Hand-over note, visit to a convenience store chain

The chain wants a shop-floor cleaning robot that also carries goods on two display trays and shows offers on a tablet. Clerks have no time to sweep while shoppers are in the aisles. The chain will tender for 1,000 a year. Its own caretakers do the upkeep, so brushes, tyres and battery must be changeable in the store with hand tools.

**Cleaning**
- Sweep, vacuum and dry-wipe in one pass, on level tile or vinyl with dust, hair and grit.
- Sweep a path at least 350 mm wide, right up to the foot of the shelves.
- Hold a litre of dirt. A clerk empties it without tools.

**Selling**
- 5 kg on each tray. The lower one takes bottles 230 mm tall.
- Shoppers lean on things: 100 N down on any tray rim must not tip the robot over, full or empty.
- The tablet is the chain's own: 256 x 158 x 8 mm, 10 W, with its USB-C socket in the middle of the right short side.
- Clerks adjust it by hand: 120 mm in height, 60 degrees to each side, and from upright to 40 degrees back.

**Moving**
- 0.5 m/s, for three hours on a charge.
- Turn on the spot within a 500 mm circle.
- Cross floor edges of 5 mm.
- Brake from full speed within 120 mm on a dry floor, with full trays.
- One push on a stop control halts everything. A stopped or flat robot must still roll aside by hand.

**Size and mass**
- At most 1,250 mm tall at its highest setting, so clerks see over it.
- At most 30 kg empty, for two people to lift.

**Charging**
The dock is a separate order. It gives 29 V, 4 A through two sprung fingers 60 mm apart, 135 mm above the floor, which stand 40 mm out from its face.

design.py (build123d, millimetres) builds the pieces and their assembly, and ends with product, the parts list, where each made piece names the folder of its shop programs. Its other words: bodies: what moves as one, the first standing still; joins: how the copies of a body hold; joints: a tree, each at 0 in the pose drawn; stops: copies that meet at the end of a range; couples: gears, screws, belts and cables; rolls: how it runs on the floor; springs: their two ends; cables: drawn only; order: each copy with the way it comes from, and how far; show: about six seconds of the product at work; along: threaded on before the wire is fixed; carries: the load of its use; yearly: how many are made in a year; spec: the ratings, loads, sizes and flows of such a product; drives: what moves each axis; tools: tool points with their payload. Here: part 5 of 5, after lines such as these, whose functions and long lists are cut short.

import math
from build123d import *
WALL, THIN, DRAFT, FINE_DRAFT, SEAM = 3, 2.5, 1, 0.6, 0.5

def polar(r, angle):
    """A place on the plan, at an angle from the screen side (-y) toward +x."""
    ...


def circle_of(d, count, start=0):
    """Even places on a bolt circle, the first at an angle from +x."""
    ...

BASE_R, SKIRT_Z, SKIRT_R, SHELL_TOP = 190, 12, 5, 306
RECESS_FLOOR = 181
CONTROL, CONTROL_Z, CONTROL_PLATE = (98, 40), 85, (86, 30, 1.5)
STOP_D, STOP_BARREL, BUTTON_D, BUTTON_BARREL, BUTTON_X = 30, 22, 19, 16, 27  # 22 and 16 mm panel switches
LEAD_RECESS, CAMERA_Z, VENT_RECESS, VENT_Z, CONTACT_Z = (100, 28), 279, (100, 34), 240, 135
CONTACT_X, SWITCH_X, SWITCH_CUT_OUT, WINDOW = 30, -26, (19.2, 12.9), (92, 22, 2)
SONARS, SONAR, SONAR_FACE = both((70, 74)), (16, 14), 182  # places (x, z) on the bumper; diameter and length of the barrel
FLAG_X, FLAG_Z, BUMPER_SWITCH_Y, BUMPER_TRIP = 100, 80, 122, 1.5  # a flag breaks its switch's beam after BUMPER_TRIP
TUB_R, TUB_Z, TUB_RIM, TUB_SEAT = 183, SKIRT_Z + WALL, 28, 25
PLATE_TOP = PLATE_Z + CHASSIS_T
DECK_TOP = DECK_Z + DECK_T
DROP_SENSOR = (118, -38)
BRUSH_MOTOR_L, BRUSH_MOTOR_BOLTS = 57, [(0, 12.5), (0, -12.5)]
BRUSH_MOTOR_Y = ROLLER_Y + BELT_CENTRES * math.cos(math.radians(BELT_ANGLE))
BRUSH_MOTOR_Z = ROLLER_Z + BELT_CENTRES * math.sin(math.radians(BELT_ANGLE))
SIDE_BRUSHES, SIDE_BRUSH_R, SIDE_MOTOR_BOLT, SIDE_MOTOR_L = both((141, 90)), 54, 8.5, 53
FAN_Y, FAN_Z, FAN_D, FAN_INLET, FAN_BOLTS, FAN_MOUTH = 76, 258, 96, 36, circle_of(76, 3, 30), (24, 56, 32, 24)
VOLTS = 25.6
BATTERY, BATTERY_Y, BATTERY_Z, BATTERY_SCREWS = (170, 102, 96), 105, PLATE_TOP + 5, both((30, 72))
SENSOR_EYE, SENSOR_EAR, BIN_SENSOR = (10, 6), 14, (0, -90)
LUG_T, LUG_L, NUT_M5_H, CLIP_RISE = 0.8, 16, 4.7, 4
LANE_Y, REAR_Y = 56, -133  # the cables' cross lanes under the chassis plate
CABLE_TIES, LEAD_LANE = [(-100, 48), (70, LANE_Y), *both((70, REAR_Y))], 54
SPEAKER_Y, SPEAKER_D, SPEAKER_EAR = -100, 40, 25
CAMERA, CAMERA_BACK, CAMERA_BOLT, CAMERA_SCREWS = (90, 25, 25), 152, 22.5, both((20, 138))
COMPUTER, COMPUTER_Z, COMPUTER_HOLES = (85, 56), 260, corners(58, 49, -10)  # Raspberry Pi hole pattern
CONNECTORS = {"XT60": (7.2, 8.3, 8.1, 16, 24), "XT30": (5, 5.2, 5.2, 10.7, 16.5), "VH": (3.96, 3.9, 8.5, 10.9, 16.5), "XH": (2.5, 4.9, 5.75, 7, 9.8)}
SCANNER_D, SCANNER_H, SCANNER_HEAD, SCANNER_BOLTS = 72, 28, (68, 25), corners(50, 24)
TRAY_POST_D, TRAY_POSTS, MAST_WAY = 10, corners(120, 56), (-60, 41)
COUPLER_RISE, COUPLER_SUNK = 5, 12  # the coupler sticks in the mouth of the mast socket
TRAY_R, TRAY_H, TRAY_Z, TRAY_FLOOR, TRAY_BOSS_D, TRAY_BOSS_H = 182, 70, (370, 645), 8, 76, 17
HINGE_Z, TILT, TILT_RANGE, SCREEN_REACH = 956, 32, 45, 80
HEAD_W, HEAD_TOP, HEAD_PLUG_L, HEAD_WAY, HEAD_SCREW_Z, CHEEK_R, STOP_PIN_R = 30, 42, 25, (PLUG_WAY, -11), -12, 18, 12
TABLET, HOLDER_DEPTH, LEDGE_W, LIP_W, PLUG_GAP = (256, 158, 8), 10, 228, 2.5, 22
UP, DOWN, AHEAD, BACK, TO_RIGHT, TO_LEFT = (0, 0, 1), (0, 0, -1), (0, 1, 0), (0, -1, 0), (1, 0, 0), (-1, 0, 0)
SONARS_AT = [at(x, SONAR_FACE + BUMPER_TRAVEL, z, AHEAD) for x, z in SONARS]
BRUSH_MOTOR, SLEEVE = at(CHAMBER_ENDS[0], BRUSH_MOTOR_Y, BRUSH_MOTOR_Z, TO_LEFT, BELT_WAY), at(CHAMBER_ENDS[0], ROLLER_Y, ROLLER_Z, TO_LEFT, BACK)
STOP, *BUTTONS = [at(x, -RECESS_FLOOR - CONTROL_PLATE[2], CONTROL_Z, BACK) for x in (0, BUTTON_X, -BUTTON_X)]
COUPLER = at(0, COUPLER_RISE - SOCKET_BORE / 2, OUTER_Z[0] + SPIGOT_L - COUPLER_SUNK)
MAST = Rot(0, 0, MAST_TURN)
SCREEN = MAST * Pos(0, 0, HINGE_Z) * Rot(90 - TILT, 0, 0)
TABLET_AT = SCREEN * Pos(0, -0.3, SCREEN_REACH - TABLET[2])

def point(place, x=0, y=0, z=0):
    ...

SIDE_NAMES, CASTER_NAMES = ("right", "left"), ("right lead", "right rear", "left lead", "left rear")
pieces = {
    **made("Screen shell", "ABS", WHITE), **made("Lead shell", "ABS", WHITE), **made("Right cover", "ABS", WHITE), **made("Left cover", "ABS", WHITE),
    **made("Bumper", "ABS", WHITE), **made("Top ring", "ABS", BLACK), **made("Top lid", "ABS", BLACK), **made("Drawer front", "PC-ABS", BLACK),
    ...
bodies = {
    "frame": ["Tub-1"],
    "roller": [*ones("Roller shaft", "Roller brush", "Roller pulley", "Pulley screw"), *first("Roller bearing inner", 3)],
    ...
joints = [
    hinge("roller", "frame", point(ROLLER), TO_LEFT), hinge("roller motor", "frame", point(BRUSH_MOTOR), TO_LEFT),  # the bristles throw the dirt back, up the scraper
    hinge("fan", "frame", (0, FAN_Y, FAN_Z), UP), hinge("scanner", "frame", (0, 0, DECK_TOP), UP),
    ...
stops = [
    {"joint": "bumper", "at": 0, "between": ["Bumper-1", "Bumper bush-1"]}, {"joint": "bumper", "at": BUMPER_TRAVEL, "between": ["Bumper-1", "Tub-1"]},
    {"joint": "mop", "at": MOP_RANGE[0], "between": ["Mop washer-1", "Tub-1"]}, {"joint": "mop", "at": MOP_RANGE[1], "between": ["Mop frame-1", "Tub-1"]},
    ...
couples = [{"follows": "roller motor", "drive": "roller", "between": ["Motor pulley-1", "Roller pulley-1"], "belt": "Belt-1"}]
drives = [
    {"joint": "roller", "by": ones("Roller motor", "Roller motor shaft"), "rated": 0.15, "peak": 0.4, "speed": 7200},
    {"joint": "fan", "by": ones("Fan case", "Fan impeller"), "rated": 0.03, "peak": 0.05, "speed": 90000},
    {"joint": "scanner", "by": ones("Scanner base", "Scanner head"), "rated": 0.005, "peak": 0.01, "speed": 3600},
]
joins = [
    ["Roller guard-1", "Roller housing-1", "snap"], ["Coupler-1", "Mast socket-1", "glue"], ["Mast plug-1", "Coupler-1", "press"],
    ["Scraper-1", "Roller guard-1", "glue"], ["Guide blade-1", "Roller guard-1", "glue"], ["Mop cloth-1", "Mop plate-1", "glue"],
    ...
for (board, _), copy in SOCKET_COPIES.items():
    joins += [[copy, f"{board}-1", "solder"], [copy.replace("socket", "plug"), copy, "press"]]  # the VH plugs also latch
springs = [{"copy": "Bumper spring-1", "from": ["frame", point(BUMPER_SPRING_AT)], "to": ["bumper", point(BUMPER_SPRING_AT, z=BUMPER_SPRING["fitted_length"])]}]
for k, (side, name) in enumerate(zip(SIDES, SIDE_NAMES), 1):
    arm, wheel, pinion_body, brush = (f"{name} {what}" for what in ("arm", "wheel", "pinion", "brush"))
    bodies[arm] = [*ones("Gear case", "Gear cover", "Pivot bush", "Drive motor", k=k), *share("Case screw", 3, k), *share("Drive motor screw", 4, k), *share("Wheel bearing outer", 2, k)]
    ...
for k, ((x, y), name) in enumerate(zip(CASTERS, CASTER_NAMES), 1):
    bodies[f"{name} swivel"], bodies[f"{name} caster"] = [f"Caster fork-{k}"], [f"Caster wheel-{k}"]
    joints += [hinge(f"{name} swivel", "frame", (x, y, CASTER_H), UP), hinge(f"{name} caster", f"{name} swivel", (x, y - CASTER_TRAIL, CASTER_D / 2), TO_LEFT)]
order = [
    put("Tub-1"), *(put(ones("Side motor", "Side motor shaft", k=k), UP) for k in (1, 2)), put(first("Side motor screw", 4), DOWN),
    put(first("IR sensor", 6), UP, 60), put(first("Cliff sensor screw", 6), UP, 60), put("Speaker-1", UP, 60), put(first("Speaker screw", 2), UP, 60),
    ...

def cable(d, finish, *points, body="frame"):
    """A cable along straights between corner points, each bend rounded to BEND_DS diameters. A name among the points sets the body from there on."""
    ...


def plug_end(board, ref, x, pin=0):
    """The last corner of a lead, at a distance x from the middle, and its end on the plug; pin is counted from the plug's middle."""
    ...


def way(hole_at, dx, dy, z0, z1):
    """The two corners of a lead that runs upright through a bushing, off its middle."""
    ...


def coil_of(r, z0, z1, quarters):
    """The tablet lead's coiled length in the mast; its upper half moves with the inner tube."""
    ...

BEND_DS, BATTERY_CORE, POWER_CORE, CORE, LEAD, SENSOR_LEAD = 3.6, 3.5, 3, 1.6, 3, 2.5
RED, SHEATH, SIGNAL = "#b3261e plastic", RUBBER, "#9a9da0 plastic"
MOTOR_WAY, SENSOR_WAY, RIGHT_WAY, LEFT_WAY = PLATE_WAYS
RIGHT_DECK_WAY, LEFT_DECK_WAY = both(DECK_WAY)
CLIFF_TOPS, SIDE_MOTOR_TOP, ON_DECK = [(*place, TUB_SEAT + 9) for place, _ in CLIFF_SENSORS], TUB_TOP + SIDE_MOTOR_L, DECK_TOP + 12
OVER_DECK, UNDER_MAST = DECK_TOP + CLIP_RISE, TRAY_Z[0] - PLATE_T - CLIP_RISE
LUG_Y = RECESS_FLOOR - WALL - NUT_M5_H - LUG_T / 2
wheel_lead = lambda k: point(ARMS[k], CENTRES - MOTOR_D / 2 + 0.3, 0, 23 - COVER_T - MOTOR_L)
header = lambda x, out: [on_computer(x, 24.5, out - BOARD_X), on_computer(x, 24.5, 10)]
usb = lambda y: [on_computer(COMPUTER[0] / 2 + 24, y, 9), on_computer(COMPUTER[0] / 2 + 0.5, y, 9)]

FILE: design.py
across = lambda dx, dy, y, z: [*way(RIGHT_DECK_WAY, dx, dy, 272, z), (0, y, z), *way(LEFT_DECK_WAY, -dx, dy, z, 286)]
head_way = lambda z: point(MAST, 0, HEAD_WAY[1], z)
mast_lead = cable(3.5, SHEATH, point(COUPLER, z=CONNECTORS["XH"][4]), point(COUPLER, z=COUPLER_SUNK + 4))
mast_lead["through"] += coil_of(12, 495, 850, 24) + cable(3.5, SHEATH, head_way(890), head_way(HINGE_Z + 38), "screen", point(SCREEN, 70, 40, 28),
                                                            point(TABLET_AT, TABLET[0] / 2 + 9, 0, -36), point(TABLET_AT, TABLET[0] / 2 + 9, 0, TABLET[2] / 2 - 12), body="mast")["through"]
cliff_lead = lambda k, z: [CLIFF_TOPS[k], (*CLIFF_TOPS[k][:2], z)]
bumper_lead = lambda side, z: [(side * (FLAG_X - 6), y, z) for y in (BUMPER_SWITCH_Y - 3, LANE_Y)]
sonar_lead = lambda k, x, z: ["bumper", point(SONARS_AT[k], z=-SONAR[1]), point(SONARS_AT[k], z=-SONAR[1] - 11), "frame", (x, 168, z), (x, LANE_Y, z), (-50, LANE_Y, z)]  # its cross run bends with the stroke

# Rails:
#   battery   25.6 V, 15 A fuse F1 (13 A with every motor at its peak): battery -> power J1 -> shunt -> F1; the dock charges it at 29 V, 4 A through J3 and two blocking diodes
#   switched  25.6 V, 3 A fuse F3 (1.4 A): F1 -> F3 -> power J2 -> main switch -> J2; it feeds the converters, the logic and the relay's coil, and no motor
#   motors    25.6 V, 12 A (6.6 A rated, 11.5 A peak): F1 -> 16 A relay K1 -> power J4 -> motor J1. The controller closes K1 once a resistor has charged the rail.
#             One contact of the stop button (power J5) cuts K1's coil and that resistor, so every drive stops and the braking relays fall in;
#             the other tells the controller, which shuts the drivers off and keeps K1 open until the start button is pressed
#   5 V A     3 A, converter U1 -> power J6 -> coupler in the mast socket -> tablet (2 A)
#   5 V B     5 A, converter U2 -> power J7 -> computer (3.4 A with the camera, scanner and speaker that it feeds)
#   logic     25.6 V, 0.5 A fuse F2 -> power J8 -> motor J8 -> U7, 5 V 0.3 A for sensors and encoders -> U8, 3.3 V 0.1 A for the controller.
#             The same lead carries the relay's and the stop button's lines, the battery's current and voltage, and the dock's voltage; the scanner finds the dock
# Loads, with their driver or input and plug on the motor board:
#   wheel motors, 1.3 A rated, with Hall sensors and encoder: DRV8313 U2, U3, J2, J3; the controller reads their shunts and holds them to 2.5 A
#   their braking: relays K1, K2 on the board, held open from the motor rail by Q1, Q2. Without power they put resistors across the windings,
#     which stop the robot without a jolt and then let it be pushed away
#   roller motor, 1 A, 2.5 A peak: DRV8870 U4, J4; side motors, 0.2 A, 0.66 A peak: DRV8870 U5, U6, J6, J7; the controller reads their shunts and stops a jammed brush
#   fan, 2.4 A, own driver with soft start: 3 A fuse F1, J5 with speed and tacho lines. No other lead carries the motor rail off this board
#   cliff sensors J10-J13, J16, J17, bumper switches J14, J15, ultrasonic sensors J23, J24, wheel-drop sensors J18, J19, bin sensor J20, push buttons J21, J22, link to the computer J9
cables = [
    *(cable(BATTERY_CORE, finish, (BATTERY[0] / 2, 68, z), (156 - 8 * pin, 68, z), *plug_end("Power", "J1", 156 - 8 * pin, pin))
      for finish, z, pin in ((SHEATH, 142, -0.5), (RED, 204, 0.5))),  # battery
    *(cable(CORE, RED, (SWITCH_X - 3.5 * pin, RECESS_FLOOR - 17.1, VENT_Z), (SWITCH_X - 3.5 * pin, 146 - 4 * pin, VENT_Z), (SWITCH_X - 3.5 * pin, 146 - 4 * pin, 219), (96 - 4 * pin, 146 - 4 * pin, 219),
            (110 - 4 * pin, 72, 226 + 2 * pin), (140 - 2 * pin, 72, 226 + 2 * pin), *plug_end("Power", "J2", 140 - 2 * pin, pin)) for pin in (-1, 1)),  # main switch
    *(cable(POWER_CORE, finish, (-2 * pin * CONTACT_X, LUG_Y, CONTACT_Z + LUG_L), (-2 * pin * CONTACT_X, LUG_Y, z), (86, 160, z), (108, 138, z), (114, 76, z),
            (170 + 8 * pin, 60, z), *plug_end("Power", "J3", 160 + 8 * pin, pin)) for finish, z, pin in ((RED, 163, -0.5), (SHEATH, 168, 0.5))),  # charge contacts
    *(cable(POWER_CORE, finish, *reversed(plug_end("Power", "J4", 146, pin)), *across(5, 8 * pin, -50 + 8 * pin, DECK_TOP + 16), *plug_end("Motor", "J1", 146, pin))
      for finish, pin in ((SHEATH, -0.5), (RED, 0.5))),  # motor rail
    *(cable(SENSOR_LEAD, RED, (0, STOP.position.Y + 36, z), (0, REAR_Y, z), (82, REAR_Y, z), *way(RIGHT_WAY, -4, 2 * pin - 2, z, 150), (124, 2 * pin - 84, 200), (138, -74, 221 + 3 * pin),
            *plug_end("Power", "J5", 138, pin)) for pin, z in ((-1, CONTROL_Z - 2), (1, CONTROL_Z + 2))),  # stop button, a pair of cores for each contact
    cable(3.5, SHEATH, *reversed(plug_end("Power", "J6", 152)), (152, -66, 215), *way(RIGHT_DECK_WAY, 0, 6.5, 270, ON_DECK), (84, LEAD_LANE, OVER_DECK), (-32, LEAD_LANE, OVER_DECK),
          (*MAST_WAY, OVER_DECK), (*MAST_WAY, UNDER_MAST), (0, 0, UNDER_MAST), (0, 0, 395), point(COUPLER, z=-25), point(COUPLER, z=-8)),  # tablet
    mast_lead,
    cable(3.5, SHEATH, *reversed(plug_end("Power", "J7", 145)), (146, -66, 225), (146, -48, 250), *header(-31, 138)),  # computer's supply
    cable(4, SHEATH, *reversed(plug_end("Power", "J8", 140)), *across(-1, -6.5, -60, ON_DECK), *plug_end("Motor", "J8", 140)),  # logic supply and the power board's signals
    cable(LEAD, SIGNAL, *reversed(header(-22, 135)), way(RIGHT_DECK_WAY, -5, 0, 0, ON_DECK)[1], (0, -43, ON_DECK), *way(LEFT_DECK_WAY, 5, 0, ON_DECK, 286), *plug_end("Motor", "J9", 137)),  # link
    *(cable(CORE, finish, (2 * side, SPEAKER_Y, TUB_SEAT + 16), (2 * side, SPEAKER_Y, z), (60, REAR_Y, z), (90, REAR_Y, z), *way(RIGHT_WAY, 4, side - 2, z, 175), (126, side - 80, 236 - side),
            (156, -62, 244 - side), (156, 0, 256 - side), *header(8 + 1.27 * side, 150)) for finish, side, z in ((RED, 1, 72), (SHEATH, -1, 74))),  # speaker
    cable(LEAD, SHEATH, (CAMERA[0] / 2, CAMERA_BACK + 12, CAMERA_Z), (66, CAMERA_BACK + 12, CAMERA_Z), (121.5, 76, COMPUTER_Z + 18), usb(18)[1]),  # depth camera
    cable(LEAD, SHEATH, (SCANNER_D / 2, 0, ON_DECK), (60, 0, ON_DECK), *way(RIGHT_DECK_WAY, -5, 5, ON_DECK, 266), (146, 60, COMPUTER_Z), *usb(0)),  # scanner
    cable(4, SHEATH, (-24, FAN_Y, FAN_Z - 37), (-100, FAN_Y, FAN_Z - 37), (-142, 70, FAN_Z - 37), (-142, 70, 264), *plug_end("Motor", "J5", 142)),  # fan
    cable(5, SHEATH, wheel_lead(0), (28, 2, 70), "frame", (-36, 4, 72), *way(MOTOR_WAY, 4, 1, 78, 144), (-152, 30, 144), *plug_end("Motor", "J2", 146), body="right arm"),  # right wheel
    cable(5, SHEATH, wheel_lead(1), (-28, 4, 62), "frame", *way(MOTOR_WAY, -1, -5, 66, 144), (-144, 24, 144), *plug_end("Motor", "J3", 144), body="left arm"),  # left wheel
    cable(LEAD, SHEATH, point(BRUSH_MOTOR, z=-BRUSH_MOTOR_L), (-4, BRUSH_MOTOR_Y, BRUSH_MOTOR_Z), (-4, LANE_Y, BRUSH_MOTOR_Z), (-38, LANE_Y, BRUSH_MOTOR_Z),
          *way(MOTOR_WAY, -2, 5, 84, 144), (-140, 40, 144), *plug_end("Motor", "J4", 140)),  # roller
    cable(LEAD, SHEATH, (*SIDE_BRUSHES[0], SIDE_MOTOR_TOP), (*SIDE_BRUSHES[0], 96), (130, LANE_Y, 96), (100, LANE_Y, 90), (-34, LANE_Y, 90), *way(MOTOR_WAY, 3.5, 6.5, 90, 134),
          (-137, 34, 138), *plug_end("Motor", "J6", 137)),  # right side brush
    cable(LEAD, SHEATH, (*SIDE_BRUSHES[1], SIDE_MOTOR_TOP), (*SIDE_BRUSHES[1], 96), (-130, LANE_Y, 96), (-114, 48, 90), (-80, 48, 90), *way(MOTOR_WAY, -6.5, 0, 90, 138),
          (-137, 28, 138), *plug_end("Motor", "J7", 137)),  # left side brush
    *(cable(SENSOR_LEAD, SIGNAL, *start, *way(SENSOR_WAY, *offset, start[-1][2], 126 + 3 * (k % 2)), (-135 - 3 * k, SENSOR_WAY[1] + offset[1] + 14, 126 + 3 * (k % 2)), *plug_end("Motor", f"J{ref}", 135 + 3 * k))
      for k, (ref, offset, start) in enumerate(zip((*range(10, 16), 23, 24), circle_of(13, 8), [
          [*cliff_lead(0, 70), (8, 130, 70), (8, LANE_Y, 70), (-50, LANE_Y, 70)], [*cliff_lead(1, 74), (2, 130, 74), (2, LANE_Y, 74), (-50, LANE_Y, 74)],
          [*cliff_lead(2, 86), (88, 104, 86), (88, LANE_Y, 86), (-50, LANE_Y, 86)], [*cliff_lead(3, 92), (-85, 104, 92)],
          [*bumper_lead(1, 95), (-50, LANE_Y, 95)], bumper_lead(-1, 95), sonar_lead(0, 20, 78), sonar_lead(1, 14, 82)]))),  # lead cliff sensors, bumper switches, ultrasonic sensors
    *(cable(SENSOR_LEAD, SIGNAL, *start, *way(LEFT_WAY, 4 - 8 * k, 2, 73, 146 + 8 * k), (-122 - 3 * k, -84, 170 + 8 * k), *plug_end("Motor", f"J{16 + k}", 144 + k))
      for k, start in enumerate(([*cliff_lead(4, 68), (30, REAR_Y - 2, 68), (-82, REAR_Y - 2, 71)], cliff_lead(5, 73)))),  # rear cliff sensors
    cable(SENSOR_LEAD, SIGNAL, (*DROP_SENSOR, PLATE_TOP + 9), (*DROP_SENSOR, 132), *way(RIGHT_WAY, 0, 5, 132, 92), (84, REAR_Y - 3, 92), (-84, REAR_Y + 3, 92), *way(LEFT_WAY, 0, 6, 92, 165),
          (-124, -84, 188), *plug_end("Motor", "J18", 140)),  # right wheel drop
    cable(SENSOR_LEAD, SIGNAL, (-DROP_SENSOR[0], DROP_SENSOR[1], PLATE_TOP + 9), (-DROP_SENSOR[0], DROP_SENSOR[1], 135), (-154, -52, 160), *plug_end("Motor", "J19", 152)),  # left wheel drop
    cable(SENSOR_LEAD, SIGNAL, (-10, BIN_SENSOR[1], DECK_TOP + 5), (-60, BIN_SENSOR[1], DECK_TOP + 5), *way(LEFT_DECK_WAY, 5, -5, ON_DECK - 3, 282), (-135, -66, 272), *plug_end("Motor", "J20", 135)),  # bin sensor
    *(cable(SENSOR_LEAD, SIGNAL, (side * BUTTON_X, STOP.position.Y + 26, CONTROL_Z), (side * BUTTON_X, REAR_Y - 6, CONTROL_Z), (-60, REAR_Y - 1, z), (-84, REAR_Y - 1, z),
            *way(LEFT_WAY, 4 * side, -3, z, 185), (-123 + 2 * side, -82, 214 - 5 * side), *plug_end("Motor", ref, 145 - side)) for side, z, ref in ((1, 76, "J21"), (-1, 84, "J22"))),  # push buttons
]

product = {
    "name": "Shop-floor cleaning and display robot",
    "yearly": 1000,
    "pieces": pieces, "bodies": bodies, "joins": joins, "joints": joints, "stops": stops, "couples": couples, "springs": springs, "drives": drives,
    "cables": cables, "order": order,
    "rolls": {"along": AHEAD, "wheels": [*([f"{name} wheel", f"Tyre-{k}"] for k, name in enumerate(SIDE_NAMES, 1)), *([f"{name} caster", f"Caster wheel-{k}"] for k, name in enumerate(CASTER_NAMES, 1))]},
    "tools": [{"on": f"Tray-{k}", "at": [0, 0, z + TRAY_FLOOR], "payload_kg": 5} for k, z in enumerate(TRAY_Z, 1)],
    "carries": [{"on": [f"Tray-{k}"], "newtons": 50} for k in (1, 2)],
    "show": [
        {"move": {"roll": 600, "roller": 2880, "right brush": 1080, "left brush": 1080, "fan": 3600, "scanner": 1440}, "seconds": 2.2, "steady": True},
        {"move": {"roll": 0, "roller": 5760, "right brush": 2160, "left brush": 2160, "fan": 7200, "scanner": 2880, "screen": -TILT}, "seconds": 1.8},
        {"move": {"lock": 90, "collet": 360, "screen": 0}, "seconds": 0.5}, {"move": {"drawer": 130, "mast.slide": -80, "mast.turn": -30}, "seconds": 0.8},
        {"move": {"drawer": 0, "mast.slide": 0, "mast.turn": 0}, "seconds": 0.7}, {"move": {"lock": 0, "collet": 0}, "seconds": 0.3},
    ],
    "spec": {"grams": 23000, "size": [2 * BASE_R, None, 1070], "volts": VOLTS, "watts": 116, "run_hours": 3,
             "loads": [{"on": f"Tray-{k}", "newtons": 100, "way": DOWN, "at": [*polar(TRAY_R - WALL / 2, angle), z + TRAY_H]}
                       for k, z in enumerate(TRAY_Z, 1) for angle in (0, 90, 180)]},  # a shopper leans on a rim, from any side
}
